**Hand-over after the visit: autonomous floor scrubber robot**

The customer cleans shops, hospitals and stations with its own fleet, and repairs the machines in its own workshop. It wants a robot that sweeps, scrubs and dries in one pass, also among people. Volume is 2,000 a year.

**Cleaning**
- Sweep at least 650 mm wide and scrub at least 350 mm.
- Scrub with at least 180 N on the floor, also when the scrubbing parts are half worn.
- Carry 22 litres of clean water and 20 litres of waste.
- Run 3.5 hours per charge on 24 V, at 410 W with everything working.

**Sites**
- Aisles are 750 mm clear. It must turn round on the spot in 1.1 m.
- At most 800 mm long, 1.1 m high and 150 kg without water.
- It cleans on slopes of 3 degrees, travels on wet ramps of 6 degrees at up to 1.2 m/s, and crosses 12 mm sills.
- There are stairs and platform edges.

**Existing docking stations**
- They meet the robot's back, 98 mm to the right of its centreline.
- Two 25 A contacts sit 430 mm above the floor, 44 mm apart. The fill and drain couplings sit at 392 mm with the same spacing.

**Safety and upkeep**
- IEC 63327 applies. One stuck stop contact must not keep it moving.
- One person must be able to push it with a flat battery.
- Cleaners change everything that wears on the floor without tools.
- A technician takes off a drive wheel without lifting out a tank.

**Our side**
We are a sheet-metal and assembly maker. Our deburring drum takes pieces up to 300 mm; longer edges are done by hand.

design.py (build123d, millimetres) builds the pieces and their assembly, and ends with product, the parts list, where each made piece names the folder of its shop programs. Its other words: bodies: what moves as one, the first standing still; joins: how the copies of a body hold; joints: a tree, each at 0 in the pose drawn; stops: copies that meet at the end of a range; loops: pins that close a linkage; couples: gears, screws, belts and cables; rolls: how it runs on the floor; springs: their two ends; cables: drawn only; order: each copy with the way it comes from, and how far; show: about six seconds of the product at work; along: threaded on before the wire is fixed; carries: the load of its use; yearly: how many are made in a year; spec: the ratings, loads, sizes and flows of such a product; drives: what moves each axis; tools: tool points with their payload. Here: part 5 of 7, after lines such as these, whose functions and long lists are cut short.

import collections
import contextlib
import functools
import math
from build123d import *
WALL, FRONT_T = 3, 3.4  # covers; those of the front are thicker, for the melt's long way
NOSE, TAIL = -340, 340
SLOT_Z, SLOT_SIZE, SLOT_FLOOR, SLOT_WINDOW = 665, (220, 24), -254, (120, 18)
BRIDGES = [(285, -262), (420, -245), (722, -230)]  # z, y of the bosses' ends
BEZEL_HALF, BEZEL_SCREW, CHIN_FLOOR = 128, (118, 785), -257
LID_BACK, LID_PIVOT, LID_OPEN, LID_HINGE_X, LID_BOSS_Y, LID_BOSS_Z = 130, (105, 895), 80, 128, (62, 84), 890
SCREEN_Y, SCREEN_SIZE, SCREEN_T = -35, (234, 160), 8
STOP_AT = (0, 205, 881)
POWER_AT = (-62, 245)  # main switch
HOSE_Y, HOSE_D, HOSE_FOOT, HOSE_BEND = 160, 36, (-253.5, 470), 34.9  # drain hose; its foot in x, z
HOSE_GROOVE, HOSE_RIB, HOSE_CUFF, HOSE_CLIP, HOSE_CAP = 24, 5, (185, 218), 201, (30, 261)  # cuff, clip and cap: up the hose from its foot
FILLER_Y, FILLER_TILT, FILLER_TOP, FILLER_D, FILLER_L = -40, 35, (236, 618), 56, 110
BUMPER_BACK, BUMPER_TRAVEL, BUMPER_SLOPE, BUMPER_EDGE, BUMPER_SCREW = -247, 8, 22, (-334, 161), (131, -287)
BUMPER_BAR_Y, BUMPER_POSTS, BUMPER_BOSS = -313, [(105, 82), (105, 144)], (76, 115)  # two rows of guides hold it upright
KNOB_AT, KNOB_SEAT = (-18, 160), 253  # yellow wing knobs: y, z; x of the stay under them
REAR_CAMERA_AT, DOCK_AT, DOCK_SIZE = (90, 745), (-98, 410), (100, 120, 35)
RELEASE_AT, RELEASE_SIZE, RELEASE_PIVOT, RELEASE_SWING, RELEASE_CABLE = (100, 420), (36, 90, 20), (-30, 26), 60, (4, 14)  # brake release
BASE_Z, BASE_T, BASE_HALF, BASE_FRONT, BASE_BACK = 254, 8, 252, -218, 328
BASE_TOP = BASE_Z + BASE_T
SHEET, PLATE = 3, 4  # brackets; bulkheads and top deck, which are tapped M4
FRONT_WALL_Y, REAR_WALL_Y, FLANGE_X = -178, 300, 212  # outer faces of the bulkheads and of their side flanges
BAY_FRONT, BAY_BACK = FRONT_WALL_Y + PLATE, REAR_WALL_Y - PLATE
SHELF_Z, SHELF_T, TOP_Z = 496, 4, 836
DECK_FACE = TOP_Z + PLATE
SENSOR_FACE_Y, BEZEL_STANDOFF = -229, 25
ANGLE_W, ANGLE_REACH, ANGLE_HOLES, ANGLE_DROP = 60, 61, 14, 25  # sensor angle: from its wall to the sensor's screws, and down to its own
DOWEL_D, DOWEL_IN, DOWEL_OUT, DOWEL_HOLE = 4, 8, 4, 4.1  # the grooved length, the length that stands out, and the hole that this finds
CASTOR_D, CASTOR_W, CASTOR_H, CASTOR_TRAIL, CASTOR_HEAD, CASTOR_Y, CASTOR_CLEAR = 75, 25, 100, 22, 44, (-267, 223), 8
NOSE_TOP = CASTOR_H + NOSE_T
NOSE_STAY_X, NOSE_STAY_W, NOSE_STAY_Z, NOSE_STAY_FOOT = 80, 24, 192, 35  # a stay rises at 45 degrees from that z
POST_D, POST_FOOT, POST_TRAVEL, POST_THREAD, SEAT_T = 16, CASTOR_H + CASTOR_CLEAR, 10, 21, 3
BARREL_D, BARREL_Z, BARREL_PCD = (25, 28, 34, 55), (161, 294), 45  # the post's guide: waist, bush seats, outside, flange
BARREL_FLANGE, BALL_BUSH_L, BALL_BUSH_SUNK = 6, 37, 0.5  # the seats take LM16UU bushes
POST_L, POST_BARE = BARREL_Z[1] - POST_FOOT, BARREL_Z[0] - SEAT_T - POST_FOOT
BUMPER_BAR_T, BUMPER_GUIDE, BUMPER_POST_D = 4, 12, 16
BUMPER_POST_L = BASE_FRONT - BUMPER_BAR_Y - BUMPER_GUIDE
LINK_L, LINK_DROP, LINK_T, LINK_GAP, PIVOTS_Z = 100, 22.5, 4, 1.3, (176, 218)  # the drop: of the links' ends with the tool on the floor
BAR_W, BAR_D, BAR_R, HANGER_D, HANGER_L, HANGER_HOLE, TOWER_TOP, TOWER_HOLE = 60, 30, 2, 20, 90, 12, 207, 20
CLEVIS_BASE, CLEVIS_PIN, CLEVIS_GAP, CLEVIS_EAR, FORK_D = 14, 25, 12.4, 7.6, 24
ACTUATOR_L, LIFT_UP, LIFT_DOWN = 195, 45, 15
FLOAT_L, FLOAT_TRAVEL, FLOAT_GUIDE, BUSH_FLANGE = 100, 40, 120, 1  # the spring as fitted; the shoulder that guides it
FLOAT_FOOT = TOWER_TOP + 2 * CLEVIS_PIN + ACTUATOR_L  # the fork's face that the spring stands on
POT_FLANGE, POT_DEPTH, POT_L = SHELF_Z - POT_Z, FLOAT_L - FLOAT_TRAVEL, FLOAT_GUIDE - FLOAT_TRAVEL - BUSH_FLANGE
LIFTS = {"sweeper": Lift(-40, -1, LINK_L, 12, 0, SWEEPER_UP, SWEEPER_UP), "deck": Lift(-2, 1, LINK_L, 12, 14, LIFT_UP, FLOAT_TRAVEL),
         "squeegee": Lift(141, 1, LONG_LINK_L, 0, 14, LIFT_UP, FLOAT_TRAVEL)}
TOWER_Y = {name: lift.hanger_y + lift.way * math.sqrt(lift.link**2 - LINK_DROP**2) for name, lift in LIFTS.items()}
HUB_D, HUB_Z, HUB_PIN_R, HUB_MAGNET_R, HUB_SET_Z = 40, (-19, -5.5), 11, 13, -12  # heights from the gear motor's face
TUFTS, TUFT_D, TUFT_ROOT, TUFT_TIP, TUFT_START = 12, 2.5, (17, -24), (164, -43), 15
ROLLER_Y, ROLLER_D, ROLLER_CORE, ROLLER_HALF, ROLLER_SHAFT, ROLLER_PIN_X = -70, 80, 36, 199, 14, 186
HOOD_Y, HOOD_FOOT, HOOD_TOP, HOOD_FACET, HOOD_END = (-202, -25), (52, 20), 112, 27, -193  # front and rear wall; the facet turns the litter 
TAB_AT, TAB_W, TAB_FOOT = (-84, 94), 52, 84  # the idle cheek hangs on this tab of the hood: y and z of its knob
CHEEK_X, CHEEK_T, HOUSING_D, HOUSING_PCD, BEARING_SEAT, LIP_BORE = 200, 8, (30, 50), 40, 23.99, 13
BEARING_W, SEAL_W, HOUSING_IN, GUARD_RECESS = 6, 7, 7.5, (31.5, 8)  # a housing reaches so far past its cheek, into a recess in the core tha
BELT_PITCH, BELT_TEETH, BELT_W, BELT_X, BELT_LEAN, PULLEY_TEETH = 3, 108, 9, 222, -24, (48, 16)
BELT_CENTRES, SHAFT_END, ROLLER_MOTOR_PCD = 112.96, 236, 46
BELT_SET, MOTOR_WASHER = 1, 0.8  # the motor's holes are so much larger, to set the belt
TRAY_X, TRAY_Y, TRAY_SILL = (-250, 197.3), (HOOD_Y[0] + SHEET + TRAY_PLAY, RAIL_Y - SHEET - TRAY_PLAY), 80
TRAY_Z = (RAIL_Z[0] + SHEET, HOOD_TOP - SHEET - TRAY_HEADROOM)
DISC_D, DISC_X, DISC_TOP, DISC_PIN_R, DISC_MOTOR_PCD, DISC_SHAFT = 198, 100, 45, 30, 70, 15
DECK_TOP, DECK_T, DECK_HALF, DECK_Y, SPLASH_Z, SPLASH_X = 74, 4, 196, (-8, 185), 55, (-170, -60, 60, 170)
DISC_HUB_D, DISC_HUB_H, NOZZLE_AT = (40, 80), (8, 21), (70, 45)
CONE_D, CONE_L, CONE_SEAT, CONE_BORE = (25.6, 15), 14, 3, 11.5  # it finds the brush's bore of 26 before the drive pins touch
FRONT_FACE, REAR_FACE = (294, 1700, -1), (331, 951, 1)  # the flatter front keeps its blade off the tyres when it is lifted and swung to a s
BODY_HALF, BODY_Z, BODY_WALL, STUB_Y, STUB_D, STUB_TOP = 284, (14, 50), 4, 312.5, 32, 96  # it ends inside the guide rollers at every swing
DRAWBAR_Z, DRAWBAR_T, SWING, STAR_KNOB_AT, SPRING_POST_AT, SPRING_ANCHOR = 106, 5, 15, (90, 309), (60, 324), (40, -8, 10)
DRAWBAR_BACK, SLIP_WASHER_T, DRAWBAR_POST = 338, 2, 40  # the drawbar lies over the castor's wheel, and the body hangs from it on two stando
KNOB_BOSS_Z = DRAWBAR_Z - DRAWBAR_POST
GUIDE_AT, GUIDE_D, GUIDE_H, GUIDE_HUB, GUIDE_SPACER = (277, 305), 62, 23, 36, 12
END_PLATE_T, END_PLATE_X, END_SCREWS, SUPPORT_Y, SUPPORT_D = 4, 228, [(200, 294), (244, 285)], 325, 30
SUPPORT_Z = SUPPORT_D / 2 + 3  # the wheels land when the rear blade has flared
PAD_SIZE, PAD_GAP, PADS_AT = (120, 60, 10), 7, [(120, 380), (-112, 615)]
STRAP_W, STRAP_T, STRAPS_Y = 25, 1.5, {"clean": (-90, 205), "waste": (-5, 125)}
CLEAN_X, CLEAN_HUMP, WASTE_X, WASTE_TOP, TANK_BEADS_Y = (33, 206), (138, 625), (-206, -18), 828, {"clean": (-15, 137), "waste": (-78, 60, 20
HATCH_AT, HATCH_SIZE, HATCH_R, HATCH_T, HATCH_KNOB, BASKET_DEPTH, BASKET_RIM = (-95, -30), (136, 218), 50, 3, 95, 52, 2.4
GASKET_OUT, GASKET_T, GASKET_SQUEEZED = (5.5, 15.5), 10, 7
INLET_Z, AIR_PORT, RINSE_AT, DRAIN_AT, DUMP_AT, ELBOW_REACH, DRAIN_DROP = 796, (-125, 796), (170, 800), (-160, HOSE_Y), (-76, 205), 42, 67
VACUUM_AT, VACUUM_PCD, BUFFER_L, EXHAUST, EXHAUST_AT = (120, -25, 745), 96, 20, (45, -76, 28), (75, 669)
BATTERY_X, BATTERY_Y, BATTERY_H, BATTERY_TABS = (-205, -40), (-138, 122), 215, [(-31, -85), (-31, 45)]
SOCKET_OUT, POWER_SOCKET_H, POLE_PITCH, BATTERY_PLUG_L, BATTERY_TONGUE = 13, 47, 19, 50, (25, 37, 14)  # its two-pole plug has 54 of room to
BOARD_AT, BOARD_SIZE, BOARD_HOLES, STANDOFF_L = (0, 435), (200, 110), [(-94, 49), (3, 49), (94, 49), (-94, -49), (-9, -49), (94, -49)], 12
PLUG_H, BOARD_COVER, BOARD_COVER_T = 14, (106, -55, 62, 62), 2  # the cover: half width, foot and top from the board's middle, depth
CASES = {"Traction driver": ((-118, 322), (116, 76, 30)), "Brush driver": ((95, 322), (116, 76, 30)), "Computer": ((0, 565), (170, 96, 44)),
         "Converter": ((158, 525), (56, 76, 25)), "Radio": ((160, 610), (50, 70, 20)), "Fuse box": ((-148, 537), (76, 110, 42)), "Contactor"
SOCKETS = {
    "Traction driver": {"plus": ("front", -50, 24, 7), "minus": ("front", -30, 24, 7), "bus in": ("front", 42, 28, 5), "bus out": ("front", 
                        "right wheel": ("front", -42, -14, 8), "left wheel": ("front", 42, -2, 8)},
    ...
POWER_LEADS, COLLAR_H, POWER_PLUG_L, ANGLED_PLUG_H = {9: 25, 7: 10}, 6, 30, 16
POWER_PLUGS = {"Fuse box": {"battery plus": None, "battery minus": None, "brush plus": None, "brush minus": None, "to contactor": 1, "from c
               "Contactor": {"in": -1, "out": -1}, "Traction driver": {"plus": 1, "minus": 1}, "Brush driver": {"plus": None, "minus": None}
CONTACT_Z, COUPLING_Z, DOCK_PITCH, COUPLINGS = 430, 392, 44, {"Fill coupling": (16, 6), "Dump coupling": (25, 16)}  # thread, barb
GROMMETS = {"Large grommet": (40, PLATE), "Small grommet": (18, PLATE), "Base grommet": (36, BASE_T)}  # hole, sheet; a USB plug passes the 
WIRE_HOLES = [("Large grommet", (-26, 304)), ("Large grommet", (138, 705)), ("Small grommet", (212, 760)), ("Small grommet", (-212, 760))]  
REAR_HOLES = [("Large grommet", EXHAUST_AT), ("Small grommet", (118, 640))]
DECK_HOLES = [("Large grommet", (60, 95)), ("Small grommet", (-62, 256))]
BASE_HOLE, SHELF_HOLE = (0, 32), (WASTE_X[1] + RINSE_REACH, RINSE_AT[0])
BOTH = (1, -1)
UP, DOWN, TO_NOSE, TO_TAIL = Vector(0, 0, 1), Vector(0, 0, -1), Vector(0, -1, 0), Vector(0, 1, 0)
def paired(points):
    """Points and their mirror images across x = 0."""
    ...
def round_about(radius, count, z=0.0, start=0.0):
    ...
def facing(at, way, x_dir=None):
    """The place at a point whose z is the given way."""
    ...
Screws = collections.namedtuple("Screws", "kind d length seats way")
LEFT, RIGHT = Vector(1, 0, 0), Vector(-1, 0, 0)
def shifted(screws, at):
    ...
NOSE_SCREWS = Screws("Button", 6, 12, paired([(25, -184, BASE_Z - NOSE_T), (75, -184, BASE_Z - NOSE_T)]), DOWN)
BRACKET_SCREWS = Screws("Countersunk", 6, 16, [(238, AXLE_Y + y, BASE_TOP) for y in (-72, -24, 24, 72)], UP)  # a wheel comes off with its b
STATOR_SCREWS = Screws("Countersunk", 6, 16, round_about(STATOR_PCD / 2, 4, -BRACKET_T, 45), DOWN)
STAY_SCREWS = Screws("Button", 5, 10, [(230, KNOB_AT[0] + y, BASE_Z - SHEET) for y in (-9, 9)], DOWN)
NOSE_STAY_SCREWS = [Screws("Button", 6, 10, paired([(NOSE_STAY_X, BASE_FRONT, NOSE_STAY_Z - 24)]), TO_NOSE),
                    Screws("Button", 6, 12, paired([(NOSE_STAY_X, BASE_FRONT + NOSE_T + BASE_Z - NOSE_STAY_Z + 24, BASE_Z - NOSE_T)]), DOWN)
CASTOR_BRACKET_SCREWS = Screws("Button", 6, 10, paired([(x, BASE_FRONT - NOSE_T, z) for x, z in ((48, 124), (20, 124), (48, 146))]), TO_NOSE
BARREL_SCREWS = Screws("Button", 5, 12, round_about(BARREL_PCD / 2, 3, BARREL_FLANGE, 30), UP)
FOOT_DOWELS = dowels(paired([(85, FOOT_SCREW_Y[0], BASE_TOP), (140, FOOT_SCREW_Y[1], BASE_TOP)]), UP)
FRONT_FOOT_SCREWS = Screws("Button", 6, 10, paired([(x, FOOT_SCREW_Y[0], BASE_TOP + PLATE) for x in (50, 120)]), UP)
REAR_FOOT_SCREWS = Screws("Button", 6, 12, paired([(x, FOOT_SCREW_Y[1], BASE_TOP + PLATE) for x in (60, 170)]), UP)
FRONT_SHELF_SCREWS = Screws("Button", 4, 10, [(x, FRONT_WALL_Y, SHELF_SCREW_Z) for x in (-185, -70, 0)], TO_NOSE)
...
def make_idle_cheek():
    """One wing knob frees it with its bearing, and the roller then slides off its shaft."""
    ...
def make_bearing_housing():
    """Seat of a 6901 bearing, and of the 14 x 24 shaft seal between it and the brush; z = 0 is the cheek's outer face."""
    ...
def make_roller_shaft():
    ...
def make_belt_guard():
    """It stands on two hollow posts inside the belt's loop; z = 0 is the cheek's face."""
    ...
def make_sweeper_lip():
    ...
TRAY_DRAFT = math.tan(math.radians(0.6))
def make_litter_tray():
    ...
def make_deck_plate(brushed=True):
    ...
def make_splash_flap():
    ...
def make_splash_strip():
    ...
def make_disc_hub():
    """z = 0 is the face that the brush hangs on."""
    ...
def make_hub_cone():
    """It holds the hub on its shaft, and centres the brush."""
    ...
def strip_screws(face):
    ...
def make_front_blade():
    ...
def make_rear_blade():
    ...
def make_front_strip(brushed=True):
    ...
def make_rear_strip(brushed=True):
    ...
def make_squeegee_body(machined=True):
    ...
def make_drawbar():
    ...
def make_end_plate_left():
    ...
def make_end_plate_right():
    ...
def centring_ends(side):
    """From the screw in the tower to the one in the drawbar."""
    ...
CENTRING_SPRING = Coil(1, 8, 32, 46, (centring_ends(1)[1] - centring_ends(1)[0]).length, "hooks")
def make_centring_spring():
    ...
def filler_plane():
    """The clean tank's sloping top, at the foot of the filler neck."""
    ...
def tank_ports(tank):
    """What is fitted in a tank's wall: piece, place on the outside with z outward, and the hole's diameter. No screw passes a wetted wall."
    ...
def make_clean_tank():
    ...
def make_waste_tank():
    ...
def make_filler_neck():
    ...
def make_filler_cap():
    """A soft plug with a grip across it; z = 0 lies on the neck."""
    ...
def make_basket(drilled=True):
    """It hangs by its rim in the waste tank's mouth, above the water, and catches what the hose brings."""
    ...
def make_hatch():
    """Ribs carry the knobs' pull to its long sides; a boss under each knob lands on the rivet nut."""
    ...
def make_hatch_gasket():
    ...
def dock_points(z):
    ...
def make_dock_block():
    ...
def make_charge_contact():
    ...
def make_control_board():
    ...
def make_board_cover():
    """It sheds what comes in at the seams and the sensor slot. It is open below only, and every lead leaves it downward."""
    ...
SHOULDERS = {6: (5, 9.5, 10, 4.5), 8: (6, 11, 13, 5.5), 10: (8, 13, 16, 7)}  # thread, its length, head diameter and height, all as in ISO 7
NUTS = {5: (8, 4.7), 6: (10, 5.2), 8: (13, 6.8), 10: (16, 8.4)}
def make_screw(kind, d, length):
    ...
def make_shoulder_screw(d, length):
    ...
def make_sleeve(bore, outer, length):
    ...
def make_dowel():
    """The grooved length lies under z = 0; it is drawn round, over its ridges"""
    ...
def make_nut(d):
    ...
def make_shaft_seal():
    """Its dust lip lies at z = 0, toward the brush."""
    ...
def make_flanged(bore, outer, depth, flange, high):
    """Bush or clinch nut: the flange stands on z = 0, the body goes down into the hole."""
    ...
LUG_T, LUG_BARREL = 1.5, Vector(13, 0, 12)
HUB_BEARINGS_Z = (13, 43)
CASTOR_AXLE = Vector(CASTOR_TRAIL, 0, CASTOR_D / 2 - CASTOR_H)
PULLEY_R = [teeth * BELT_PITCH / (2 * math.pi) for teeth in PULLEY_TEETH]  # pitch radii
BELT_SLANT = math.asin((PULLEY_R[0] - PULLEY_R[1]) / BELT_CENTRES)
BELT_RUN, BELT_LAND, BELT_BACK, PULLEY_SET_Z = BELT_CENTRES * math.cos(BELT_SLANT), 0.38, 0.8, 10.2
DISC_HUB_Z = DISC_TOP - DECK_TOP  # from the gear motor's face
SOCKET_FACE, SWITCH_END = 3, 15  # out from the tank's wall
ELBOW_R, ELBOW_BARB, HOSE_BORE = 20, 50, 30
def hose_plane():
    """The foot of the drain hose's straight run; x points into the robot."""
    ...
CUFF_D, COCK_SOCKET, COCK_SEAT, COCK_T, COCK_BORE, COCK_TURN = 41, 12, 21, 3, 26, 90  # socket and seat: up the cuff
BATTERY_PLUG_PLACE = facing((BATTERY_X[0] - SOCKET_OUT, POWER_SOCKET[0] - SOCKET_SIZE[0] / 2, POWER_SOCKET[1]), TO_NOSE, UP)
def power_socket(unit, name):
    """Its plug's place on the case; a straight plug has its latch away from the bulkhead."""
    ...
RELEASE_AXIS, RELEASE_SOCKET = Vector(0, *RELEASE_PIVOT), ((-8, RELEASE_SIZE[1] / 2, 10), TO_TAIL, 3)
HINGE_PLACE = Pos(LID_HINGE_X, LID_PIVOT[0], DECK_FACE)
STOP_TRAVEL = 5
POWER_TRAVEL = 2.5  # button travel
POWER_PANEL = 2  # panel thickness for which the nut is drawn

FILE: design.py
# ---------------------------------------------------------------- Layout: each copy's place, its body, and the order of assembly
places, bodies, joins, joints, stops, loops, springs, drives, order = collections.defaultdict(list), {"frame": []}, [], [], [], [], [], [], []
benches, owners, HERE = [order], ["frame"], Location()


def xyz(vector):
    return [round(v, 4) for v in Vector(vector)]


def z_of(at):
    return Plane(at).z_dir


@contextlib.contextmanager
def on(body):
    """What is placed meanwhile moves with that body."""
    owners.append(body)
    yield
    owners.pop()


@contextlib.contextmanager
def bench(name, way, travel, lifted=0):
    """What is put meanwhile is built aside, and then comes in as one; it may come in lifted, and drop onto its dowels."""
    benches.append([])
    yield
    steps = benches.pop()
    move = {"path": [xyz(UP * lifted), xyz(way * travel)]} if lifted else {"from": xyz(way), "travel": travel}
    benches[-1] += [{"group": name, "steps": steps}, {"put": [f"@{name}"], **move}]


def place(name, at=HERE, body=None):
    places[name].append(at)
    copy = f"{name}-{len(places[name])}"
    bodies.setdefault(body or owners[-1], []).append(copy)
    return copy


def step(copies, way=UP, travel=40):
    benches[-1].append({"put": copies, "from": xyz(way), "travel": travel} if benches[-1] else {"put": copies})
    return copies


def put(name, at=HERE, way=None, travel=40, fixed=None):
    """One copy, by default from the way that its own z points; fixed is (the copy that holds it, the join)."""
    copy, = step([place(name, at)], z_of(at) if way is None else way, travel)
    if fixed:
        joins.append([copy, *fixed])
    return copy


def screw_name(kind, d, length):
    return f"{kind} screw {'' if kind == 'Tapping' else 'M'}{d}x{length}"


screw_sizes = set()


def drive_in(screws, at=HERE):
    screws = shifted(screws, at)
    screw_sizes.add(screws[:3])
    return step([place(screw_name(*screws[:3]), facing(seat, screws.way)) for seat in screws.seats], screws.way, screws.length + 2)


def press_in(pins, holder, at=HERE):
    pins = shifted(pins, at)
    for seat in pins.seats:
        put("Dowel", facing(seat, pins.way), travel=DOWEL_IN + 2, fixed=(holder, "press"))


def shoulder(d, length, seats):
    """Shoulder screws at places whose z is the way that the heads face."""
    return [put(f"Shoulder screw {d}x{length}", at, travel=length + SHOULDERS[d][1] + 2) for at in seats]


def joint(name, kind, parent, at, axis, **more):
    joints.append({"name": name, "type": kind, "on": parent, "moves": name, "at": xyz(at), "axis": xyz(axis), **more})


def drive(name, parts, rated, peak, speed, brake=False):
    drives.append({"joint": name, "by": list(parts), "rated": rated, "peak": peak, "speed": speed, "brake": brake})


def spring(copy, spec, at, start, end):
    springs.append({"copy": copy, "from": [start, xyz(at.position)], "to": [end, xyz(at.position + z_of(at) * spec.fitted)]})


SIDES = {1: "left", -1: "right"}


def fit_wheel(side):
    at, wheel = wheel_place(side), f"{SIDES[side]} wheel"
    with bench(wheel, (side, 0, 0), 70):
        put("Wheel bracket", at)
        parts = [place("Hub stator", at), place("Hub rotor", at, wheel), place("Tyre", at, wheel), place("Wheel brake", at * Pos(0, 0, 32)),
                 place("Wheel encoder", at * Pos(0, 0, 22)), *(place("Wheel bearing", at * Pos(0, 0, z)) for z in HUB_BEARINGS_Z)]
        step(parts, (side, 0, 0), 60)
        drive_in(STATOR_SCREWS, at)
    drive_in(other_side(BRACKET_SCREWS, side))
    joint(wheel, "hinge", "frame", at.position, LEFT)
    drive(wheel, parts[:2], 10, 25, 804, True)


def fit_castor(name, y, z):
    at = Location((0, y, z), (0, 0, 90))
    step([place("Castor head", at), place("Castor fork", at, name), place("Castor wheel", at, f"{name} wheel")], DOWN, 30)
    joint(name, "hinge", owners[-1], at.position, UP)
    joint(f"{name} wheel", "hinge", name, (at * Pos(CASTOR_AXLE)).position, LEFT)


def fit_rear_castor():
    y, foot, top = CASTOR_Y[1], Pos(0, CASTOR_Y[1], POST_FOOT), Pos(0, CASTOR_Y[1], POST_FOOT + POST_L)
    with bench("castor guide", UP, 130):
        guide = put("Castor guide", BARREL_PLACE)
        for z, way in zip(BARREL_Z, (UP, DOWN)):
            put("Ball bush", facing(Vector(0, y, z) + way * BALL_BUSH_SUNK, way), -way, BALL_BUSH_L + 3, (guide, "press"))
    drive_in(BARREL_SCREWS, BARREL_PLACE)
    joint("castor post", "slide", "frame", (0, y, BARREL_Z[0]), UP, range=[0, POST_TRAVEL])
    with bench("castor post", DOWN, POST_L + 10):
        with on("castor post"):
            put("Castor post", foot)
            fit_castor("rear castor", y, POST_FOOT)
            sleeve = put("Stop sleeve", foot, travel=POST_L + 2)
            spring(put("Castor spring", foot, travel=POST_L + 2), CASTOR_SPRING, foot, "castor post", "frame")
        seat = put("Spring seat", foot * Pos(0, 0, POST_BARE), travel=POST_L)
    with on("castor post"):
        washer = put("Post washer", top, travel=10)
        drive_in(Screws("Cap", 10, 20, [(0, 0, SEAT_T)], UP), top)
    stops.extend([{"joint": "castor post", "at": 0, "between": [washer, guide]}, {"joint": "castor post", "at": POST_TRAVEL, "between": [sleeve, seat]}])


def fit_cliff_sensor(name, at):
    with bench(f"{name} cliff sensor", TO_NOSE, 30):
        put("Cliff bracket", at)
        put("Cliff sensor", at * CLIFF_SEAT)
        drive_in(FLOOR_SENSOR_SCREWS, at * CLIFF_SEAT)
    drive_in(CLIFF_BRACKET_SCREWS, at)


def fit_nose():
    put("Nose frame", way=DOWN)
    drive_in(NOSE_SCREWS)
    for side in BOTH:
        put("Nose stay", Pos(side * NOSE_STAY_X, 0, 0), DOWN)
    for screws in NOSE_STAY_SCREWS:
        drive_in(screws)
    put("Castor bracket", way=TO_NOSE)
    drive_in(CASTOR_BRACKET_SCREWS)
    fit_castor("front castor", CASTOR_Y[0], CASTOR_H)
    put("Nut M10", Pos(0, CASTOR_Y[0], NOSE_TOP), travel=14)
    for at in BUMPER_SENSOR_PLACES:
        put("Bumper sensor", at)
        drive_in(FLOOR_SENSOR_SCREWS, at)
    for word, at in zip(SIDES.values(), CLIFF_PLACES):
        fit_cliff_sensor(f"near {word}", at)
    put("Sensor angle", LOW_ANGLE, TO_NOSE)
    drive_in(ANGLE_SCREWS, LOW_ANGLE)
    put("Low lidar", LOW_LIDAR_PLACE, DOWN)
    drive_in(LOW_LIDAR_SCREWS, LOW_LIDAR_PLACE)
    fit_bumper()


def brush_place(side):
    """The turning parts of a side brush, with the first tuft TUFT_START off the x axis."""
    return tool_place("sweeper") * cup_place(side) * BRUSH_SEAT * Rot(0, 0, TUFT_START - cup_place(side).orientation.Z)


brush_magnets = {}


def fit_brush_drive(side):
    name, tool, turning, screws = f"{SIDES[side]} side brush", tool_place("sweeper"), brush_place(side), other_side(ARM_SCREWS, side)
    cup = tool * cup_place(side)
    at, over = cup * BRUSH_SEAT, Rot(180, 0, 0)
    with bench(f"{name} drive", TO_NOSE, 30):
        put("Brush cup", cup)
        put(f"Brush arm {SIDES[side]}", tool)
        drive_in(CUP_SCREWS, cup)
        motor = step([place("Brush gearbox", at * over), place("Brush motor shaft", turning * over, name), place("Brush motor", at * over)], z_of(at), 55)
        drive_in(BRUSH_MOTOR_SCREWS, at)
        with on(name):
            with bench(f"{name} hub", -z_of(at), 40):
                hub = put("Brush hub", turning)
                press_in(SIDE_BRUSH_DOWELS, hub, turning)
                brush_magnets[side] = [put("Magnet", turning * Pos(point), -z_of(at), 8, (hub, "glue")) for point in HUB_MAGNETS]
            drive_in(Screws("Set", 5, 16, [(3 + 16, 0, HUB_SET_Z)], LEFT), turning)
    step([place("Washer M4", tool * facing(seat, TO_TAIL)) for seat in screws.seats], TO_NOSE, 10)
    drive_in(screws, tool)
    joint(name, "hinge", "sweeper", at.position, z_of(at) * -side)
    drive(name, motor[:2], 1.5, 4, 660)


def fit_bumper():
    guides = []
    for x, z in paired(BUMPER_POSTS):
        at = on_front(x, z, BASE_FRONT)
        guides.append(put("Bumper post", at))
        spring(put("Bumper spring", at, travel=BUMPER_SPRING.fitted), BUMPER_SPRING, at, "frame", "bumper")
    drive_in(BUMPER_POST_SCREWS)
    with on("bumper"):
        bar = put("Bumper bar", way=TO_NOSE)
    heads = shoulder(8, BUMPER_GUIDE, [on_front(x, z, BASE_FRONT - BUMPER_POST_L) for x, z in paired(BUMPER_POSTS)])
    with on("bumper"):
        put("Bumper", way=TO_NOSE, travel=110)
        drive_in(BUMPER_BOSS_SCREWS)
        drive_in(bumper_top_screws())
    joint("bumper", "slide", "frame", (0, BUMPER_BAR_Y, BUMPER_BOSS[1]), TO_TAIL, range=[0, BUMPER_TRAVEL])
    stops.extend([{"joint": "bumper", "at": 0, "between": [bar, heads[0]]}, {"joint": "bumper", "at": BUMPER_TRAVEL, "between": [bar, guides[0]]}])


def link_slope(lift):
    return math.asin((LINK_DROP - lift.raised) / lift.link)


def tower_place(lift):
    return lift_place(lift) * Pos(0, lift.link * math.cos(link_slope(lift)), lift.raised)


def tool_place(name):
    """From a tool on the floor to the tool as drawn."""
    return Pos(0, tower_place(LIFTS[name]).position.Y - TOWER_Y[name], LIFTS[name].raised)


def pivots(at, heights):
    return [at * facing((s * BAR_W / 2, 0, z), (s, 0, 0)) for z in heights for s in BOTH]


def fit_tower(name, piece, foot, t):
    """On a tool's plate that is t thick."""
    with bench(f"{name} tower", UP, 40):
        press_in(tower_dowels(name, foot), put(piece, tower_place(LIFTS[name])), tool_place(name))
    drive_in(tower_screws(name, foot - t), tool_place(name))


def fit_links(name):
    """Links, hanger and lower clevis, on a tower that is there."""
    lift = LIFTS[name]
    base, tower_at, away = lift_place(lift), tower_place(lift), Vector(0, -lift.way, 0)
    for which, z in zip(("lower", "upper"), PIVOTS_Z):
        at, body = base * Location((0, 0, z), (-math.degrees(link_slope(lift)), 0, 0)), f"{name} {which} link"
        with bench(body, away, 40), on(body):
            channel = put("Link" if lift.link == LINK_L else "Long link", at)
            for y, s in ((y, s) for y in (0, lift.link) for s in BOTH):
                put("Link bush", at * facing((s * (BAR_W / 2 + LINK_GAP), y, 0), (-s, 0, 0)), travel=8, fixed=(channel, "press"))
        joint(body, "hinge", "frame", at.position, LEFT)
    ends = [(tower_at * Pos(0, 0, z - LINK_DROP)).position for z in PIVOTS_Z]
    joint(name, "hinge", f"{name} upper link", ends[1], LEFT)
    loops.append({"between": [f"{name} lower link", name], "at": xyz(ends[0]), "axis": xyz(LEFT)})
    shoulder(8, 6, pivots(tower_at, [z - LINK_DROP for z in PIVOTS_Z]))
    put("Clevis", tower_at * Pos(0, 0, TOWER_TOP))
    drive_in(CLEVIS_SCREWS, tower_at * Pos(0, 0, TOWER_TOP))
    with on("frame"):
        press_in(HANGER_DOWELS, put("Hanger", base, away), base)
        shoulder(8, 6, pivots(base, PIVOTS_Z))


PIN_SEAT = facing((-CLEVIS_GAP / 2, 0, CLEVIS_PIN), LEFT)
actuator_places, float_stops = {}, {}


def fit_actuator(name):
    lift, floating, case, ram = LIFTS[name], f"{name} float", f"{name} actuator", f"{name} lift"
    lower, upper = tower_place(lift) * Pos(0, 0, TOWER_TOP), lift_place(lift) * Location((0, abs(TOWER_Y[name] - lift.hanger_y), FLOAT_FOOT), (180, 0, 0))
    foot, head = ((at * Pos(0, 0, CLEVIS_PIN)).position for at in (lower, upper))
    way = (head - foot).normalized()
    actuator_places[name] = facing(head, way, LEFT * lift.way)
    with bench(case, UP, 70):
        parts = step([place("Actuator case", actuator_places[name], case), place("Actuator rod", facing(foot, way, LEFT * lift.way), ram)])
        with on(floating):
            float_stops[name] = put("Float fork", upper, UP)
            shoulder(6, 20, [upper * PIN_SEAT])
    benches[-1].append({"put": [place("Shoulder screw 6x20", lower * PIN_SEAT, name)], "path": [xyz(LEFT * (48 * lift.way)), xyz(TO_TAIL * (TAIL + 40 - foot.Y))]})
    seat = Pos(0, TOWER_Y[name], FLOAT_FOOT)
    if lift.floats < FLOAT_TRAVEL:
        with on(floating):
            float_stops[name] = put("Float sleeve", seat)
    piece, spec = ("Float spring", FLOAT_SPRING) if name == "deck" else ("Soft spring", SOFT_SPRING)
    spring(put(piece, seat), spec, seat, floating, "frame")
    joint(floating, "slide", "frame", seat.position, UP, range=[0, lift.floats], after={ram: -lift.raised})  # it floats once the tool is on the floor
    joint(case, "hinge", floating, head, LEFT)
    joint(ram, "slide", case, foot, way, range=[-LIFT_DOWN - lift.raised, lift.up - lift.raised], after={floating: 0})
    loops.append({"between": [ram, name], "at": xyz(foot), "axis": xyz(LEFT)})
    drive(ram, parts, 500, 750, 10, True)


def fit_shelf():
    with bench("shelf", UP, 90):
        fit_grommet("Small grommet", Pos(*SHELF_HOLE, SHELF_Z + SHELF_T), put("Shelf"))
        pots = {}
        for name, at in POT_PLACES.items():
            with bench(f"{name} pot", DOWN, POT_L + 5):
                pot = put("Spring pot", at)
                pots[name] = pot, put("Float bush", at * Pos(0, 0, POT_L), travel=20, fixed=(pot, "press"))
            drive_in(POT_SCREWS, at)
    for name, (pot, bush) in pots.items():
        with on(f"{name} float"):
            guide, = shoulder(10, FLOAT_GUIDE, [Pos(0, TOWER_Y[name], FLOAT_FOOT)])
        stops.extend([{"joint": f"{name} float", "at": 0, "between": [guide, bush]}, {"joint": f"{name} float", "at": LIFTS[name].floats, "between": [float_stops[name], pot]}])


def fit_roller(at):
    axis = at * on_axle(1, 0, ROLLER_Y, ROLLER_D / 2)
    with bench("roller", RIGHT, 60), on("roller"):
        shaft = put("Roller shaft", axis)
        put("Drive pin", axis * facing((-14, 0, ROLLER_PIN_X), LEFT), fixed=(shaft, "press"))
        step([place("Roller core", axis), place("Roller bristles", axis)], RIGHT, 410)
    joint("roller", "hinge", "sweeper", axis.position, LEFT)  # its underside runs toward the hood's rear wall


def fit_belt_drive(at):
    motor_at, guard_at = at * ROLLER_MOTOR_PLACE, at * GUARD_PLACE
    motor = step([place("Roller motor", motor_at), place("Roller motor shaft", motor_at * Pos(0, 0, -10), "roller motor")], RIGHT, 40)
    step([place("Washer M4", motor_at * Pos(x, y, CHEEK_T)) for x, y, _ in ROLLER_MOTOR_SCREWS.seats], LEFT, 10)
    drive_in(ROLLER_MOTOR_SCREWS, motor_at)
    belt_at = guard_at * Pos(0, 0, BELT_X - CHEEK_X - CHEEK_T)
    leads = (-BELT_PITCH / 2, (BELT_PITCH / 2 - BELT_RUN) % BELT_PITCH)  # from where the front run leaves each pulley to a groove
    for name, body, x, radius, lead, bore in zip(("Roller pulley", "Motor pulley"), ("roller", "roller motor"), (0, BELT_CENTRES), PULLEY_R, leads, (10, 8)):
        pulley_at = belt_at * Location((x, 0, 0), (0, 0, 90 - math.degrees(BELT_SLANT + lead / radius)))
        with on(body):
            put(name, pulley_at, travel=25)
            drive_in(Screws("Set", 4, 8, [(bore / 2 + 8, 0, PULLEY_SET_Z)], LEFT), pulley_at)
    benches[-1].append({"put": [place("Belt", belt_at)], "in_place": "wound"})  # it is endless: it goes on with the pulleys, and the motor is then drawn tight
    put("Belt guard", guard_at)
    drive_in(GUARD_SCREWS, guard_at)
    joint("roller motor", "hinge", "sweeper", motor_at.position, LEFT)
    drive("roller", motor, 0.85, 2.4, 5000)


def fit_housing(side):
    at = tool_place("sweeper") * housing_place(side)
    seat = at * Pos(0, 0, -CHEEK_T)
    with bench(f"{SIDES[side]} roller bearing", z_of(at), 40):
        housing = put("Bearing housing", at)
        _, outer = step([place("Bearing inner ring", seat, "roller"), place("Bearing outer ring", seat)], -z_of(at), 20)
        joins.append([outer, housing, "press"])
        put("Shaft seal", seat * Pos(0, 0, -HOUSING_IN), -z_of(at), 12, (housing, "press"))
    drive_in(HOUSING_SCREWS, at)


def fit_sweeper():
    at = tool_place("sweeper")
    with bench("sweeper", DOWN, 260), on("sweeper"):
        hood = put("Sweeper hood", at)
        put("Tray rail", at, DOWN, 30, (hood, "weld"))
        put("Clinch nut", at * facing((SHEET - CHEEK_X, *TAB_AT), LEFT), travel=8, fixed=(hood, "press"))
        put("Sweeper lip", at, DOWN, 12, (hood, "glue"))
        fit_tower("sweeper", "Short tower", HOOD_TOP, SHEET)
        fit_links("sweeper")
        put("Drive cheek", at, LEFT)
        drive_in(HOOD_SCREWS, at)
        fit_housing(1)
        fit_roller(at)
        with bench("idle cheek", RIGHT, 40):
            press_in(CHEEK_DOWELS, put("Idle cheek", at), at)
        put("Wing knob", at * on_axle(-1, CHEEK_X + CHEEK_T, *TAB_AT), travel=24)
        fit_housing(-1)
        fit_belt_drive(at)
        for side in BOTH:
            fit_brush_drive(side)


def fit_disc(side, at):
    name, hub_at = f"{SIDES[side]} disc", at * Pos(0, 0, DISC_HUB_Z)
    motor = step([place("Disc motor", at), place("Disc motor shaft", at, name)])
    drive_in(DISC_MOTOR_SCREWS, at)
    with on(name):
        with bench(f"{name} hub", DOWN, 30):
            hub = put("Disc hub", hub_at)
            for point in round_about(DISC_PIN_R, 2, -8):
                put("Hub pin", hub_at * Pos(point), DOWN, 12, (hub, "press"))
            magnets = [put("Magnet", hub_at * Pos(point), DOWN, 8, (hub, "glue")) for point in round_about(DISC_PIN_R, 2, start=90)]
        put("Hub cone", hub_at, DOWN)
        drive_in(Screws("Button", 6, 16, [(0, 0, -CONE_SEAT)], DOWN), hub_at)
        brush = put("Disc brush", at * Pos(0, 0, -DECK_TOP), DOWN, 20)
        joins.extend([brush, magnet, "magnet"] for magnet in magnets)
    joint(name, "hinge", "deck", at.position, UP * -side)
    drive(name, motor, 4.3, 12, 1200)


def fit_deck():
    at = tool_place("deck")
    with bench("deck", DOWN, 260), on("deck"):
        put("Deck plate", at)
        fit_tower("deck", "Long tower", DECK_TOP, DECK_T)
        fit_links("deck")
        for x, y in paired([NOZZLE_AT]):
            put("Nozzle", at * Pos(x, y, DECK_TOP), travel=18)
            put("Nut M10", at * facing((x, y, DECK_TOP - DECK_T), DOWN), travel=14)
        put("Splash flap", at, TO_NOSE)
        put("Splash strip", at, TO_NOSE)
        drive_in(SPLASH_SCREWS, at)
        for side in BOTH:
            fit_disc(side, at * disc_place(side))


def fit_centring_springs():
    """Their hooks hang on screws that stand out, locked by nuts."""
    anchors = [("squeegee", on_axle(side, BAR_W / 2, TOWER_Y["squeegee"] + SPRING_ANCHOR[1], HOOD_TOP + SPRING_ANCHOR[2]), 16) for side in BOTH]
    anchors += [("squeegee swing", Pos(*at, DRAWBAR_Z + DRAWBAR_T), 18) for at in paired([SPRING_POST_AT])]
    for body, at, _ in anchors:
        with on(body):
            put("Nut M5", at, travel=10)
    for start, end in map(centring_ends, BOTH):
        at = facing(start, end - start)
        spring(put("Centring spring", at, UP, 20), CENTRING_SPRING, at, "squeegee", "squeegee swing")
    for body, at, height in anchors:
        with on(body):
            drive_in(Screws("Cap", 5, 25, [(0, 0, height)], UP), at)


def fit_squeegee_lift():
    y = TOWER_Y["squeegee"]
    with bench("squeegee lift", DOWN, 200), on("squeegee"):
        put("Short tower", tower_place(LIFTS["squeegee"]))
        fit_links("squeegee")
        with bench("drawbar", DOWN, 40), on("squeegee swing"):
            bar = put("Drawbar")
            put("Link bush", Pos(0, y, DRAWBAR_Z + DRAWBAR_T), travel=8, fixed=(bar, "press"))
        pins = []
        for i, x in enumerate((0, TOWER_HOLE, -TOWER_HOLE)):
            with bench(f"drawbar pin {i + 1}", DOWN, 21):
                pins += shoulder(8, 8, [facing((x, y, HOOD_TOP), DOWN)])
                put("Washer M8", Pos(x, y, HOOD_TOP - 8), travel=21)  # on the head, which leaves the bar 0.4 of play
        fit_centring_springs()
    joint("squeegee swing", "hinge", "squeegee", (0, y, HOOD_TOP), UP, range=[-SWING, SWING])
    stops.extend({"joint": "squeegee swing", "at": s * SWING, "between": [bar, pins[1]]} for s in BOTH)


def fit_small_wheel(name, body, seat, spacer, length):
    """A wheel on a shoulder screw, whose nut lies behind the end plate."""
    if spacer:
        put("Roller spacer", seat)
    with on(body):
        put(name, seat * Pos(0, 0, spacer + 0.2))
    shoulder(8, length, [seat])
    put("Nut M6", seat * Location((0, 0, -END_PLATE_T), (180, 0, 0)), travel=10)
    joint(body, "hinge", "squeegee swing", seat.position, z_of(seat) if spacer else LEFT)


def fit_squeegee():
    with on("squeegee swing"):
        with bench("squeegee", DOWN, 50):
            put("Squeegee body")
            for x, y in paired([STAR_KNOB_AT]):
                put("Drawbar post", Pos(x, y, KNOB_BOSS_Z), travel=18)
            for end, face, way in (("Front", FRONT_FACE, TO_NOSE), ("Rear", REAR_FACE, TO_TAIL)):
                put(f"{end} blade", way=way)
                put(f"{end} strip", way=way)
                for screws in strip_screws(face):
                    drive_in(screws)
            for side, word in SIDES.items():
                with bench(f"{word} end plate", UP, 60):
                    put(f"End plate {word}")
                    fit_small_wheel("Guide roller", f"{word} guide roller", Pos(side * GUIDE_AT[0], GUIDE_AT[1], BODY_Z[1] + END_PLATE_T), GUIDE_SPACER, 45)
                    fit_small_wheel("Support wheel", f"{word} support wheel", on_axle(side, END_PLATE_X + END_PLATE_T, SUPPORT_Y, SUPPORT_Z), 0, 12)
                drive_in(other_side(END_PLATE_SCREWS, side))
        for x, y in paired([STAR_KNOB_AT]):
            put("Slip washer", Pos(x, y, DRAWBAR_Z + DRAWBAR_T), travel=10)
            put("Star knob", Pos(x, y, DRAWBAR_Z + DRAWBAR_T + SLIP_WASHER_T), travel=24)


def fit_tank(tank, way, floor):
    with bench(f"{tank} tank", way, 200):
        shell = put(f"{tank.capitalize()} tank")
        for name, at, _ in tank_ports(tank):
            put(name, at, travel=75, fixed=(shell, "crimp" if name == "Rivet nut" else "weld"))  # a rivet nut bulges behind the wall as it is set
            if name == "Switch socket":
                put("Level switch", at * Pos(0, 0, SOCKET_FACE), travel=75)
    for y in STRAPS_Y[tank]:
        webbing = place(f"{tank.capitalize()} strap", Pos(0, y, 0))
        benches[-1].append({"put": [webbing], "in_place": "tied"})
        joins.extend([webbing, held, "tie"] for held in (shell, floor))


def fit_grommet(name, at, sheet):
    put(name, at, travel=GROMMETS[name][1] + 4, fixed=(sheet, "snap"))


def fit_pads(wall, y, way):
    for x, z in PADS_AT:
        put("Tank pad", facing((x, y, z), way, LEFT), travel=15, fixed=(wall, "glue"))


def fit_bulkheads():
    with bench("rear bulkhead", TO_TAIL, 60, DOWEL_OUT + 1):
        wall = put("Rear bulkhead")
        for name, at in REAR_HOLES:
            fit_grommet(name, on_rear(*at), wall)
        fit_pads(wall, BAY_BACK, TO_NOSE)
        release = step([place("Release body", RELEASE_PLACE), place("Release lever", RELEASE_PLACE, "brake release")], TO_TAIL, 20)
        drive_in(ear_screws(RELEASE_SIZE[0]), RELEASE_PLACE)
        dock = on_rear(*DOCK_AT)
        with bench("dock", TO_TAIL, 30):
            put("Dock block", dock)
            for x, y, _ in dock_points(CONTACT_Z):
                put("Charge contact", dock * Pos(x, y, DOCK_SIZE[2]), travel=60)
                z = 0
                for name, high in (("Washer M8", 1.6), ("Nut M8", NUTS[8][1]), ("Cable lug", LUG_T), ("Nut M8", 0)):
                    put(name, dock * facing((x, y, z), DOWN, (-x, 0, 0)), travel=22)
                    z -= high
            for name, (x, y, _) in zip(COUPLINGS, dock_points(COUPLING_Z)):
                put(name, dock * Pos(x, y, DOCK_SIZE[2]), travel=60)
        drive_in(DOCK_SCREWS, dock)
        put("Depth camera", on_rear(*REAR_CAMERA_AT))
        drive_in(REAR_CAMERA_SCREWS, on_rear(*REAR_CAMERA_AT))
    joint("brake release", "hinge", "frame", (RELEASE_PLACE * Pos(RELEASE_AXIS)).position, RIGHT, range=[0, RELEASE_SWING], holds_by=release)
    with bench("front bulkhead", TO_NOSE, 60, DOWEL_OUT + 1):
        wall = put("Front bulkhead")
        for x, y, _ in BOARD_SCREWS.seats:
            put("Clinch standoff", on_front(*BOARD_AT, BAY_FRONT) * Pos(x, y, 0), TO_TAIL, 14, (wall, "press"))
        for name, at in WIRE_HOLES:
            fit_grommet(name, on_front(*at), wall)
        fit_pads(wall, BAY_FRONT, TO_TAIL)
    for screws in (REAR_FOOT_SCREWS, REAR_SHELF_SCREWS, FRONT_FOOT_SCREWS, FRONT_SHELF_SCREWS):
        drive_in(screws)

def fit_top_deck():
    with bench("top deck", UP, 200):
        deck = put("Top deck")
        for name, at in DECK_HOLES:
            fit_grommet(name, Pos(*at, DECK_FACE), deck)
        with bench("vacuum unit", DOWN, 30):
            motor = put("Vacuum motor", VACUUM_PLACE)
            put("Foam sleeve", VACUUM_PLACE * Pos(0, 0, 60), travel=90, fixed=(motor, "press"))
            seats = [VACUUM_PLACE * facing(seat, DOWN) for seat in BUFFER_STUDS.seats]
            for at in seats:
                step([place(f"Buffer {part}", at) for part in ("foot", "rubber", "head")], TO_NOSE, 22)
            put("Vacuum hanger", way=TO_NOSE)
            step([place("Nut M6", at * Pos(0, 0, BUFFER_L + PLATE)) for at in seats], TO_NOSE, 18)
        drive_in(VACUUM_HANGER_SCREWS)
    drive_in(TOP_SCREWS)
    mouth = Pos(*HATCH_AT, WASTE_TOP)
    put("Basket", mouth, travel=BASKET_DEPTH + 15)
    with bench("hatch", UP, 30):
        hatch = put("Hatch", mouth * Pos(0, 0, GASKET_SQUEEZED))
        put("Hatch gasket", mouth * Pos(0, 0, GASKET_SQUEEZED - GASKET_T), DOWN, fixed=(hatch, "glue"))
    for s in BOTH:
        put("Wing knob", mouth * Location((0, s * HATCH_KNOB, GASKET_SQUEEZED + HATCH_T), (0, 0, 90)), travel=20)


BOARD_PLACE = on_front(*BOARD_AT, BAY_FRONT - STANDOFF_L)
SLOT_CAMERA_PLACE = on_front(0, SLOT_Z, FRONT_WALL_Y - ANGLE_REACH + 11)
LOW_LIDAR_PLACE = LOW_ANGLE * Pos(0, -ANGLE_REACH, -SHEET)


def plug_place(unit, name):
    return on_front(*CASES[unit][0]) * power_socket(unit, name)


def fit_power_plugs():
    for unit, sockets in POWER_PLUGS.items():
        for name, turned in sockets.items():
            kind = "Angled" if turned else "Straight"
            put(f"{kind} plug {POWER_LEADS[SOCKETS[unit][name][3]]}", plug_place(unit, name), travel=COLLAR_H + 4, fixed=(f"{unit}-1", "snap"))


def fit_electrics():
    for name, (at, size) in CASES.items():
        put(name, on_front(*at))
        drive_in(ear_screws(size[0]), on_front(*at))
    put("Control board", BOARD_PLACE)
    drive_in(BOARD_SCREWS, BOARD_PLACE)
    put("Board cover", on_front(*BOARD_AT), travel=70)
    drive_in(ear_screws(2 * BOARD_COVER[0]), on_front(*BOARD_AT))
    fit_power_plugs()
    with bench("slot camera", TO_NOSE, 30):
        put("Sensor angle", HIGH_ANGLE)
        put("Depth camera", SLOT_CAMERA_PLACE, UP)
        drive_in(CAMERA_FOOT_SCREWS, SLOT_CAMERA_PLACE)
    drive_in(ANGLE_SCREWS, HIGH_ANGLE)
    for word, at in zip(SIDES.values(), FAR_CLIFF_PLACES):
        fit_cliff_sensor(f"far {word}", at)
    with bench("top lidar", UP, 30):
        put("Lidar seat")
        put("Top lidar", lidar_plane().location)
        drive_in(TOP_LIDAR_SCREWS, lidar_plane().location)
    drive_in(SEAT_SCREWS)


def fit_front():
    with bench("front", TO_NOSE, 150):
        put("Front shell")
        put("Front panel", way=TO_NOSE)
        put("Recess liner", way=TO_NOSE, travel=80)
        for z, y in BRIDGES:
            at = facing((0, y + SHEET, z), TO_TAIL, RIGHT)
            put("Bridge", at, travel=80)
            drive_in(BRIDGE_SCREWS, at)
    drive_in(SHELL_SCREWS)
    with bench("head", TO_NOSE, 160):
        put("Sensor bracket")
        put("Depth camera", CHIN_CAMERA_PLACE)
        drive_in(CAMERA_BACK_SCREWS, CHIN_CAMERA_PLACE)
        for name, at in zip(("Colour camera", "Lamp", "Lamp", "Lamp"), SMALL_SENSOR_PLACES):
            put(name, at)
            drive_in(SMALL_SENSOR_SCREWS, at)
        for at in paired([BEZEL_SCREW]):
            put("Bezel standoff", on_front(*at, SENSOR_FACE_Y), travel=10)
        head = put("Head cover", way=TO_NOSE, travel=80)
        drive_in(BROW_SCREWS)
        put("Camera bezel", way=TO_NOSE, travel=60)
        drive_in(BEZEL_SCREWS)
        for side, word in SIDES.items():
            put(f"Light strip {word}", light_seat(side).location, fixed=(head, "glue"))
    drive_in(HEAD_SCREWS)


def fit_top():
    hinges = [Pos(side * LID_HINGE_X, *tuple(HINGE_PLACE.position)[1:]) for side in BOTH]
    with bench("lid", UP, 60), on("lid"):
        lid = put("Lid")
        put("Touchscreen", screen_plane().offset(-SCREEN_T).location, fixed=(lid, "glue"))
        pairs = [step([place("Hinge foot", at, "frame"), place("Hinge leaf", at)], DOWN) for at in hinges]
        drive_in(LID_SCREWS)
    drive_in(HINGE_SCREWS)
    joint("lid", "hinge", "frame", (0, *LID_PIVOT), RIGHT, range=[0, LID_OPEN], holds_by=pairs[0])
    with bench("console", UP, 70):
        put("Console")
        stop = step([place("Stop body", Pos(STOP_AT)), place("Stop head", Pos(STOP_AT), "stop button")])
        put("Stop nut", Pos(STOP_AT) * Pos(0, 0, -WALL - 6), DOWN)
        put("Stop contacts", Pos(STOP_AT), DOWN)
        seat = top_plane(*POWER_AT).location
        power = step([place("Power body", seat), place("Power button", seat, "power button")], z_of(seat), 42)
        put("Power nut", seat * Pos(0, 0, POWER_PANEL - WALL), -z_of(seat))
    drive_in(CONSOLE_FIXING)
    joint("stop button", "slide", "frame", STOP_AT, DOWN, range=[0, STOP_TRAVEL], holds_by=stop)
    joint("power button", "slide", "frame", seat.position, -z_of(seat), range=[0, POWER_TRAVEL], holds_by=power)
    with bench("handle", UP, 130):
        core = put("Handle core")
        for at in map(button_place, BOTH):
            put("Key switch", at, fixed=(core, "glue"))
            put("Handle button", at)
        put("Handle front", way=TO_NOSE)
        put("Handle back", way=TO_TAIL)
        drive_in(HOOP_SCREWS)
    drive_in(CORE_SCREWS)
    put("Rear cover", way=TO_TAIL)
    drive_in(REAR_COVER_SCREWS)


def fit_drain_hose():
    along = hose_plane().location
    with bench("drain hose", RIGHT, 80):
        drain = put("Drain hose", along)
        cock = step([place("Drain cock", along), place("Drain spout", along, "drain cock")], z_of(along), 20)
        at = facing((DRAIN_AT[0] - ELBOW_BARB + 10, HOSE_Y, SHELF_Z + SHELF_T - DRAIN_DROP), LEFT, DOWN)
        put("Hose clamp", at, travel=25, fixed=(drain, "clamp"))
    joins.extend([[drain, "Drain elbow-1", "press"], [cock[0], drain, "glue"], ["Hose clip-1", cock[0], "clamp"]])
    joint("drain cock", "hinge", "frame", (along * Pos(0, 0, HOSE_CUFF[1])).position, z_of(along), range=[0, COCK_TURN], holds_by=cock)


def fit_side(side):
    word, outward, pod = SIDES[side], Vector(side, 0, 0), pod_seat(side).location
    with bench(f"upper side {word}", outward, 130):
        put(f"Upper side {word}")
        put("Side camera", pod)
        drive_in(SIDE_CAMERA_SCREWS, pod)
        put("Camera pod", pod)
        for screws in POD_END_SCREWS:
            drive_in(screws, pod)
        if side < 0:
            put("Hose clip", clip_seat().location)
            drive_in(Screws("Button", 3, 6, [(0, 0, -WALL)], DOWN), clip_seat().location)
    if side < 0:
        fit_drain_hose()
    put(f"Lower side {word}", way=outward, travel=130)
    drive_in(other_side(SIDE_COVER_SCREWS, side))
    put(f"Skirt {word}", way=outward, travel=190)
    drive_in(other_side(SKIRT_SCREWS, side))
    put("Wing knob", on_axle(side, KNOB_SEAT + WALL, *KNOB_AT), travel=24)


def fit_loose_parts():
    put("Filler cap", filler_plane().offset(FILLER_L).location, travel=16, fixed=("Filler neck-1", "press"))
    at, middle = tool_place("sweeper"), (sum(TRAY_Y) / 2, sum(TRAY_Z) / 2)
    with bench("tray", RIGHT, 480), on("tray"):
        tray = put("Litter tray", at)
        end = facing((TRAY_X[1] - (TRAY_Z[1] - middle[1]) * TRAY_DRAFT, *middle), (1, 0, -TRAY_DRAFT))
        magnet = put("Magnet", at * end, fixed=(tray, "glue"))
    joint("tray", "slide", "sweeper", (at * end).position, RIGHT, range=[0, 480], comes_out=True, holds_by=[magnet, "Drive cheek-1"])
    stops.append({"joint": "tray", "at": 0, "between": [magnet, "Drive cheek-1"]})
    for side, word in SIDES.items():
        with on(f"{word} side brush"):
            brush, _ = step([place(name, brush_place(side)) for name in ("Side brush boss", "Side brush tufts")], -z_of(brush_place(side)))
            joins.extend([brush, magnet, "magnet"] for magnet in brush_magnets[side])


def lay_out():
    base = put("Base plate")
    press_in(FOOT_DOWELS, base)
    fit_grommet("Base grommet", Pos(*BASE_HOLE, BASE_TOP), base)
    fit_nose()
    for name, fit in (("sweeper", fit_sweeper), ("squeegee", fit_squeegee_lift), ("deck", fit_deck)):
        fit()
        drive_in(HANGER_SCREWS, lift_place(LIFTS[name]))
    fit_rear_castor()
    for name in LIFTS:
        fit_actuator(name)
    for side in BOTH:
        at = Pos(0, KNOB_AT[0] * (1 - side), 0) * Rot(0, 0, 90 - 90 * side)
        with bench(f"{SIDES[side]} stay", DOWN, 30):
            stay = put("Skirt stay", at)
            put("Clinch nut", facing((side * (KNOB_SEAT - SHEET), *KNOB_AT), (-side, 0, 0)), travel=8, fixed=(stay, "press"))
        drive_in(STAY_SCREWS, at)
        fit_wheel(side)
    shoulder(8, 6, [Pos(x, y, BASE_TOP) for x, y in BATTERY_TABS])
    for name, at, width in WET_UNITS:
        put(name, at, travel=70)
        drive_in(ear_screws(width), at)
    fit_shelf()
    fit_tank("clean", LEFT + UP * 0.15, base)
    fit_tank("waste", UP, "Shelf-1")
    fit_bulkheads()
    fit_top_deck()
    fit_electrics()
    fit_front()
    fit_top()
    put("Battery", way=RIGHT, travel=240)
    drive_in(BATTERY_SCREWS)
    put("Battery plug", BATTERY_PLUG_PLACE, travel=BATTERY_TONGUE[0] + 5, fixed=("Battery-1", "press"))
    for side in BOTH:
        fit_side(side)
    fit_squeegee()
    fit_loose_parts()


lay_out()


def copies(name, piece):
    return [at * piece for at in places[name]]


if __name__ == "__main__":
    assembly = Compound(children=[
        *copies("Front shell", make_front_shell()),  # Front shell
        *copies("Bumper", make_bumper()),  # Bumper
        *copies("Skirt left", make_skirt_left()),  # Skirt left
        *copies("Skirt right", make_skirt_right()),  # Skirt right
        *copies("Upper side left", make_upper_side_left()),  # Upper side left
        *copies("Upper side right", make_upper_side_right()),  # Upper side right
        *copies("Lower side left", make_lower_side_left()),  # Lower side left
        *copies("Lower side right", make_lower_side_right()),  # Lower side right
        *copies("Rear cover", make_rear_cover()),  # Rear cover
        *copies("Lid", make_lid()),  # Lid
        *copies("Console", make_console()),  # Console
        *copies("Front panel", make_front_panel()),  # Front panel
        *copies("Camera bezel", make_camera_bezel()),  # Camera bezel
        *copies("Handle front", make_handle_front()),  # Handle front
        *copies("Handle back", make_handle_back()),  # Handle back
        *copies("Head cover", make_head_cover()),  # Head cover
        *copies("Recess liner", make_recess_liner()),  # Recess liner
        *copies("Camera pod", make_camera_pod()),  # Camera pod
        *copies("Light strip left", make_light_strip_left()),  # Light strip left
        *copies("Light strip right", make_light_strip_right()),  # Light strip right
        *copies("Handle button", make_handle_button()),  # Handle button
        *copies("Filler cap", make_filler_cap()),  # Filler cap
        *copies("Base plate", make_base_plate()),  # Base plate
        *copies("Nose frame", make_nose_frame()),  # Nose frame
        *copies("Castor bracket", make_castor_bracket()),  # Castor bracket
        *copies("Nose stay", make_nose_stay()),  # Nose stay
        *copies("Cliff bracket", make_cliff_bracket()),  # Cliff bracket
        *copies("Front bulkhead", make_front_bulkhead()),  # Front bulkhead
        *copies("Rear bulkhead", make_rear_bulkhead()),  # Rear bulkhead
        *copies("Shelf", make_shelf()),  # Shelf
        *copies("Top deck", make_top_deck()),  # Top deck
        *copies("Skirt stay", make_skirt_stay()),  # Skirt stay
        *copies("Bridge", make_bridge()),  # Bridge
        *copies("Sensor angle", make_sensor_angle()),  # Sensor angle
        *copies("Sensor bracket", make_sensor_bracket()),  # Sensor bracket
        *copies("Lidar seat", make_lidar_seat()),  # Lidar seat
        *copies("Vacuum hanger", make_vacuum_hanger()),  # Vacuum hanger
        *copies("Handle core", make_handle_core()),  # Handle core
        *copies("Bumper bar", make_bumper_bar()),  # Bumper bar
        *copies("Sweeper hood", make_sweeper_hood()),  # Sweeper hood
        *copies("Tray rail", make_tray_rail()),  # Tray rail
        *copies("Drive cheek", make_drive_cheek()),  # Drive cheek
        *copies("Idle cheek", make_idle_cheek()),  # Idle cheek
        *copies("Wheel bracket", make_wheel_bracket()),  # Wheel bracket
        *copies("Link", make_link()),  # Link
        *copies("Long link", make_long_link()),  # Long link
        *copies("Deck plate", make_deck_plate()),  # Deck plate
        *copies("Splash strip", make_splash_strip()),  # Splash strip
        *copies("Front strip", make_front_strip()),  # Front strip
        *copies("Rear strip", make_rear_strip()),  # Rear strip
        *copies("Drawbar", make_drawbar()),  # Drawbar
        *copies("End plate left", make_end_plate_left()),  # End plate left
        *copies("End plate right", make_end_plate_right()),  # End plate right
        *copies("Castor post", make_castor_post()),  # Castor post
        *copies("Castor guide", make_castor_guide()),  # Castor guide
        *copies("Roller shaft", make_roller_shaft()),  # Roller shaft
        *copies("Hanger", make_hanger()),  # Hanger
        *copies("Short tower", make_short_tower()),  # Short tower
        *copies("Long tower", make_long_tower()),  # Long tower
        *copies("Clevis", make_clevis()),  # Clevis
        *copies("Float fork", make_float_fork()),  # Float fork
        *copies("Spring pot", make_spring_pot()),  # Spring pot
        *copies("Bumper post", make_bumper_post()),  # Bumper post
        *copies("Bearing housing", make_bearing_housing()),  # Bearing housing
        *copies("Disc hub", make_disc_hub()),  # Disc hub
        *copies("Hub cone", make_hub_cone()),  # Hub cone
        *copies("Squeegee body", make_squeegee_body()),  # Squeegee body
        *copies("Float spring", make_float_spring()),  # Float spring
        *copies("Soft spring", make_soft_spring()),  # Soft spring
        *copies("Castor spring", make_castor_spring()),  # Castor spring
        *copies("Bumper spring", make_bumper_spring()),  # Bumper spring
        *copies("Centring spring", make_centring_spring()),  # Centring spring
        *copies("Front blade", make_front_blade()),  # Front blade
        *copies("Rear blade", make_rear_blade()),  # Rear blade
        *copies("Splash flap", make_splash_flap()),  # Splash flap
        *copies("Sweeper lip", make_sweeper_lip()),  # Sweeper lip
        *copies("Hatch gasket", make_hatch_gasket()),  # Hatch gasket
        *copies("Brush cup", make_brush_cup()),  # Brush cup
        *copies("Brush arm left", make_brush_arm_left()),  # Brush arm left
        *copies("Brush arm right", make_brush_arm_right()),  # Brush arm right
        *copies("Brush hub", make_brush_hub()),  # Brush hub
        *copies("Dock block", make_dock_block()),  # Dock block
        *copies("Litter tray", make_litter_tray()),  # Litter tray
        *copies("Belt guard", make_belt_guard()),  # Belt guard
        *copies("Basket", make_basket()),  # Basket
        *copies("Clean tank", make_clean_tank()),  # Clean tank
        *copies("Waste tank", make_waste_tank()),  # Waste tank
        *copies("Filler neck", make_filler_neck()),  # Filler neck
        *copies("Hatch", make_hatch()),  # Hatch
        *copies("Charge contact", make_charge_contact()),  # Charge contact
        *copies("Control board", make_control_board()),  # Control board
        *copies("Board cover", make_board_cover()),  # Board cover
        *copies("Button screw M3x6", make_screw("Button", 3, 6)),  # Button screw M3x6
        *copies("Button screw M3x8", make_screw("Button", 3, 8)),  # Button screw M3x8
        *copies("Button screw M3x16", make_screw("Button", 3, 16)),  # Button screw M3x16
        *copies("Button screw M4x8", make_screw("Button", 4, 8)),  # Button screw M4x8
        *copies("Button screw M4x10", make_screw("Button", 4, 10)),  # Button screw M4x10
        *copies("Button screw M4x12", make_screw("Button", 4, 12)),  # Button screw M4x12
        *copies("Button screw M4x16", make_screw("Button", 4, 16)),  # Button screw M4x16
        *copies("Button screw M5x10", make_screw("Button", 5, 10)),  # Button screw M5x10
        *copies("Button screw M5x12", make_screw("Button", 5, 12)),  # Button screw M5x12
        *copies("Button screw M6x10", make_screw("Button", 6, 10)),  # Button screw M6x10
        *copies("Button screw M6x12", make_screw("Button", 6, 12)),  # Button screw M6x12
        *copies("Button screw M6x16", make_screw("Button", 6, 16)),  # Button screw M6x16
        *copies("Button screw M6x25", make_screw("Button", 6, 25)),  # Button screw M6x25
        *copies("Cap screw M5x25", make_screw("Cap", 5, 25)),  # Cap screw M5x25
        *copies("Cap screw M8x25", make_screw("Cap", 8, 25)),  # Cap screw M8x25
        *copies("Cap screw M10x20", make_screw("Cap", 10, 20)),  # Cap screw M10x20
        *copies("Thumb screw M4x10", make_screw("Thumb", 4, 10)),  # Thumb screw M4x10
        *copies("Countersunk screw M6x16", make_screw("Countersunk", 6, 16)),  # Countersunk screw M6x16
        *copies("Set screw M4x8", make_screw("Set", 4, 8)),  # Set screw M4x8
        *copies("Set screw M5x16", make_screw("Set", 5, 16)),  # Set screw M5x16
        *copies("Tapping screw 2.9x19", make_screw("Tapping", 2.9, 19)),  # Tapping screw 2.9x19
        *copies("Tapping screw 4.2x13", make_screw("Tapping", 4.2, 13)),  # Tapping screw 4.2x13
        *copies("Tapping screw 4.2x16", make_screw("Tapping", 4.2, 16)),  # Tapping screw 4.2x16
        *copies("Shoulder screw 8x6", make_shoulder_screw(8, 6)),  # Shoulder screw 8x6
        *copies("Shoulder screw 8x8", make_shoulder_screw(8, 8)),  # Shoulder screw 8x8
        *copies("Shoulder screw 8x12", make_shoulder_screw(8, 12)),  # Shoulder screw 8x12
        *copies("Shoulder screw 8x45", make_shoulder_screw(8, 45)),  # Shoulder screw 8x45
        *copies("Shoulder screw 10x120", make_shoulder_screw(10, FLOAT_GUIDE)),  # Shoulder screw 10x120
        *copies("Shoulder screw 6x20", make_shoulder_screw(6, 20)),  # Shoulder screw 6x20
        *copies("Nut M5", make_nut(5)),  # Nut M5
        *copies("Nut M6", make_nut(6)),  # Nut M6
        *copies("Nut M8", make_nut(8)),  # Nut M8
        *copies("Nut M10", make_nut(10)),  # Nut M10
        *copies("Washer M4", make_sleeve(4.3, 9, MOTOR_WASHER)),  # Washer M4
        *copies("Washer M8", make_sleeve(8.4, 16, 1.6)),  # Washer M8
        *copies("Post washer", make_sleeve(11, 34, SEAT_T)),  # Post washer
        *copies("Spring seat", make_sleeve(17, 34, SEAT_T)),  # Spring seat
        *copies("Slip washer", make_sleeve(8.4, 24, SLIP_WASHER_T)),  # Slip washer
        *copies("Clinch nut", make_flanged(6, 8.7, 0.9, 11, 4)),  # Clinch nut
        *copies("Clinch standoff", make_sleeve(3, 4.2, STANDOFF_L)),  # Clinch standoff
        *copies("Drive pin", make_sleeve(0, 4.08, 28)),  # Drive pin
        *copies("Hub pin", make_sleeve(0, 6.08, 16)),  # Hub pin
        *copies("Dowel", make_dowel()),  # Dowel
        *copies("Magnet", make_sleeve(0, 10, 3)),  # Magnet
        *copies("Bearing inner ring", make_sleeve(12, 15.8, BEARING_W)),  # Bearing inner ring
        *copies("Bearing outer ring", make_sleeve(15.9, 24, BEARING_W)),  # Bearing outer ring
        *copies("Shaft seal", make_shaft_seal()),  # Shaft seal
        *copies("Ball bush", make_sleeve(POST_D + 0.01, BARREL_D[1] + 0.01, BALL_BUSH_L)),  # Ball bush
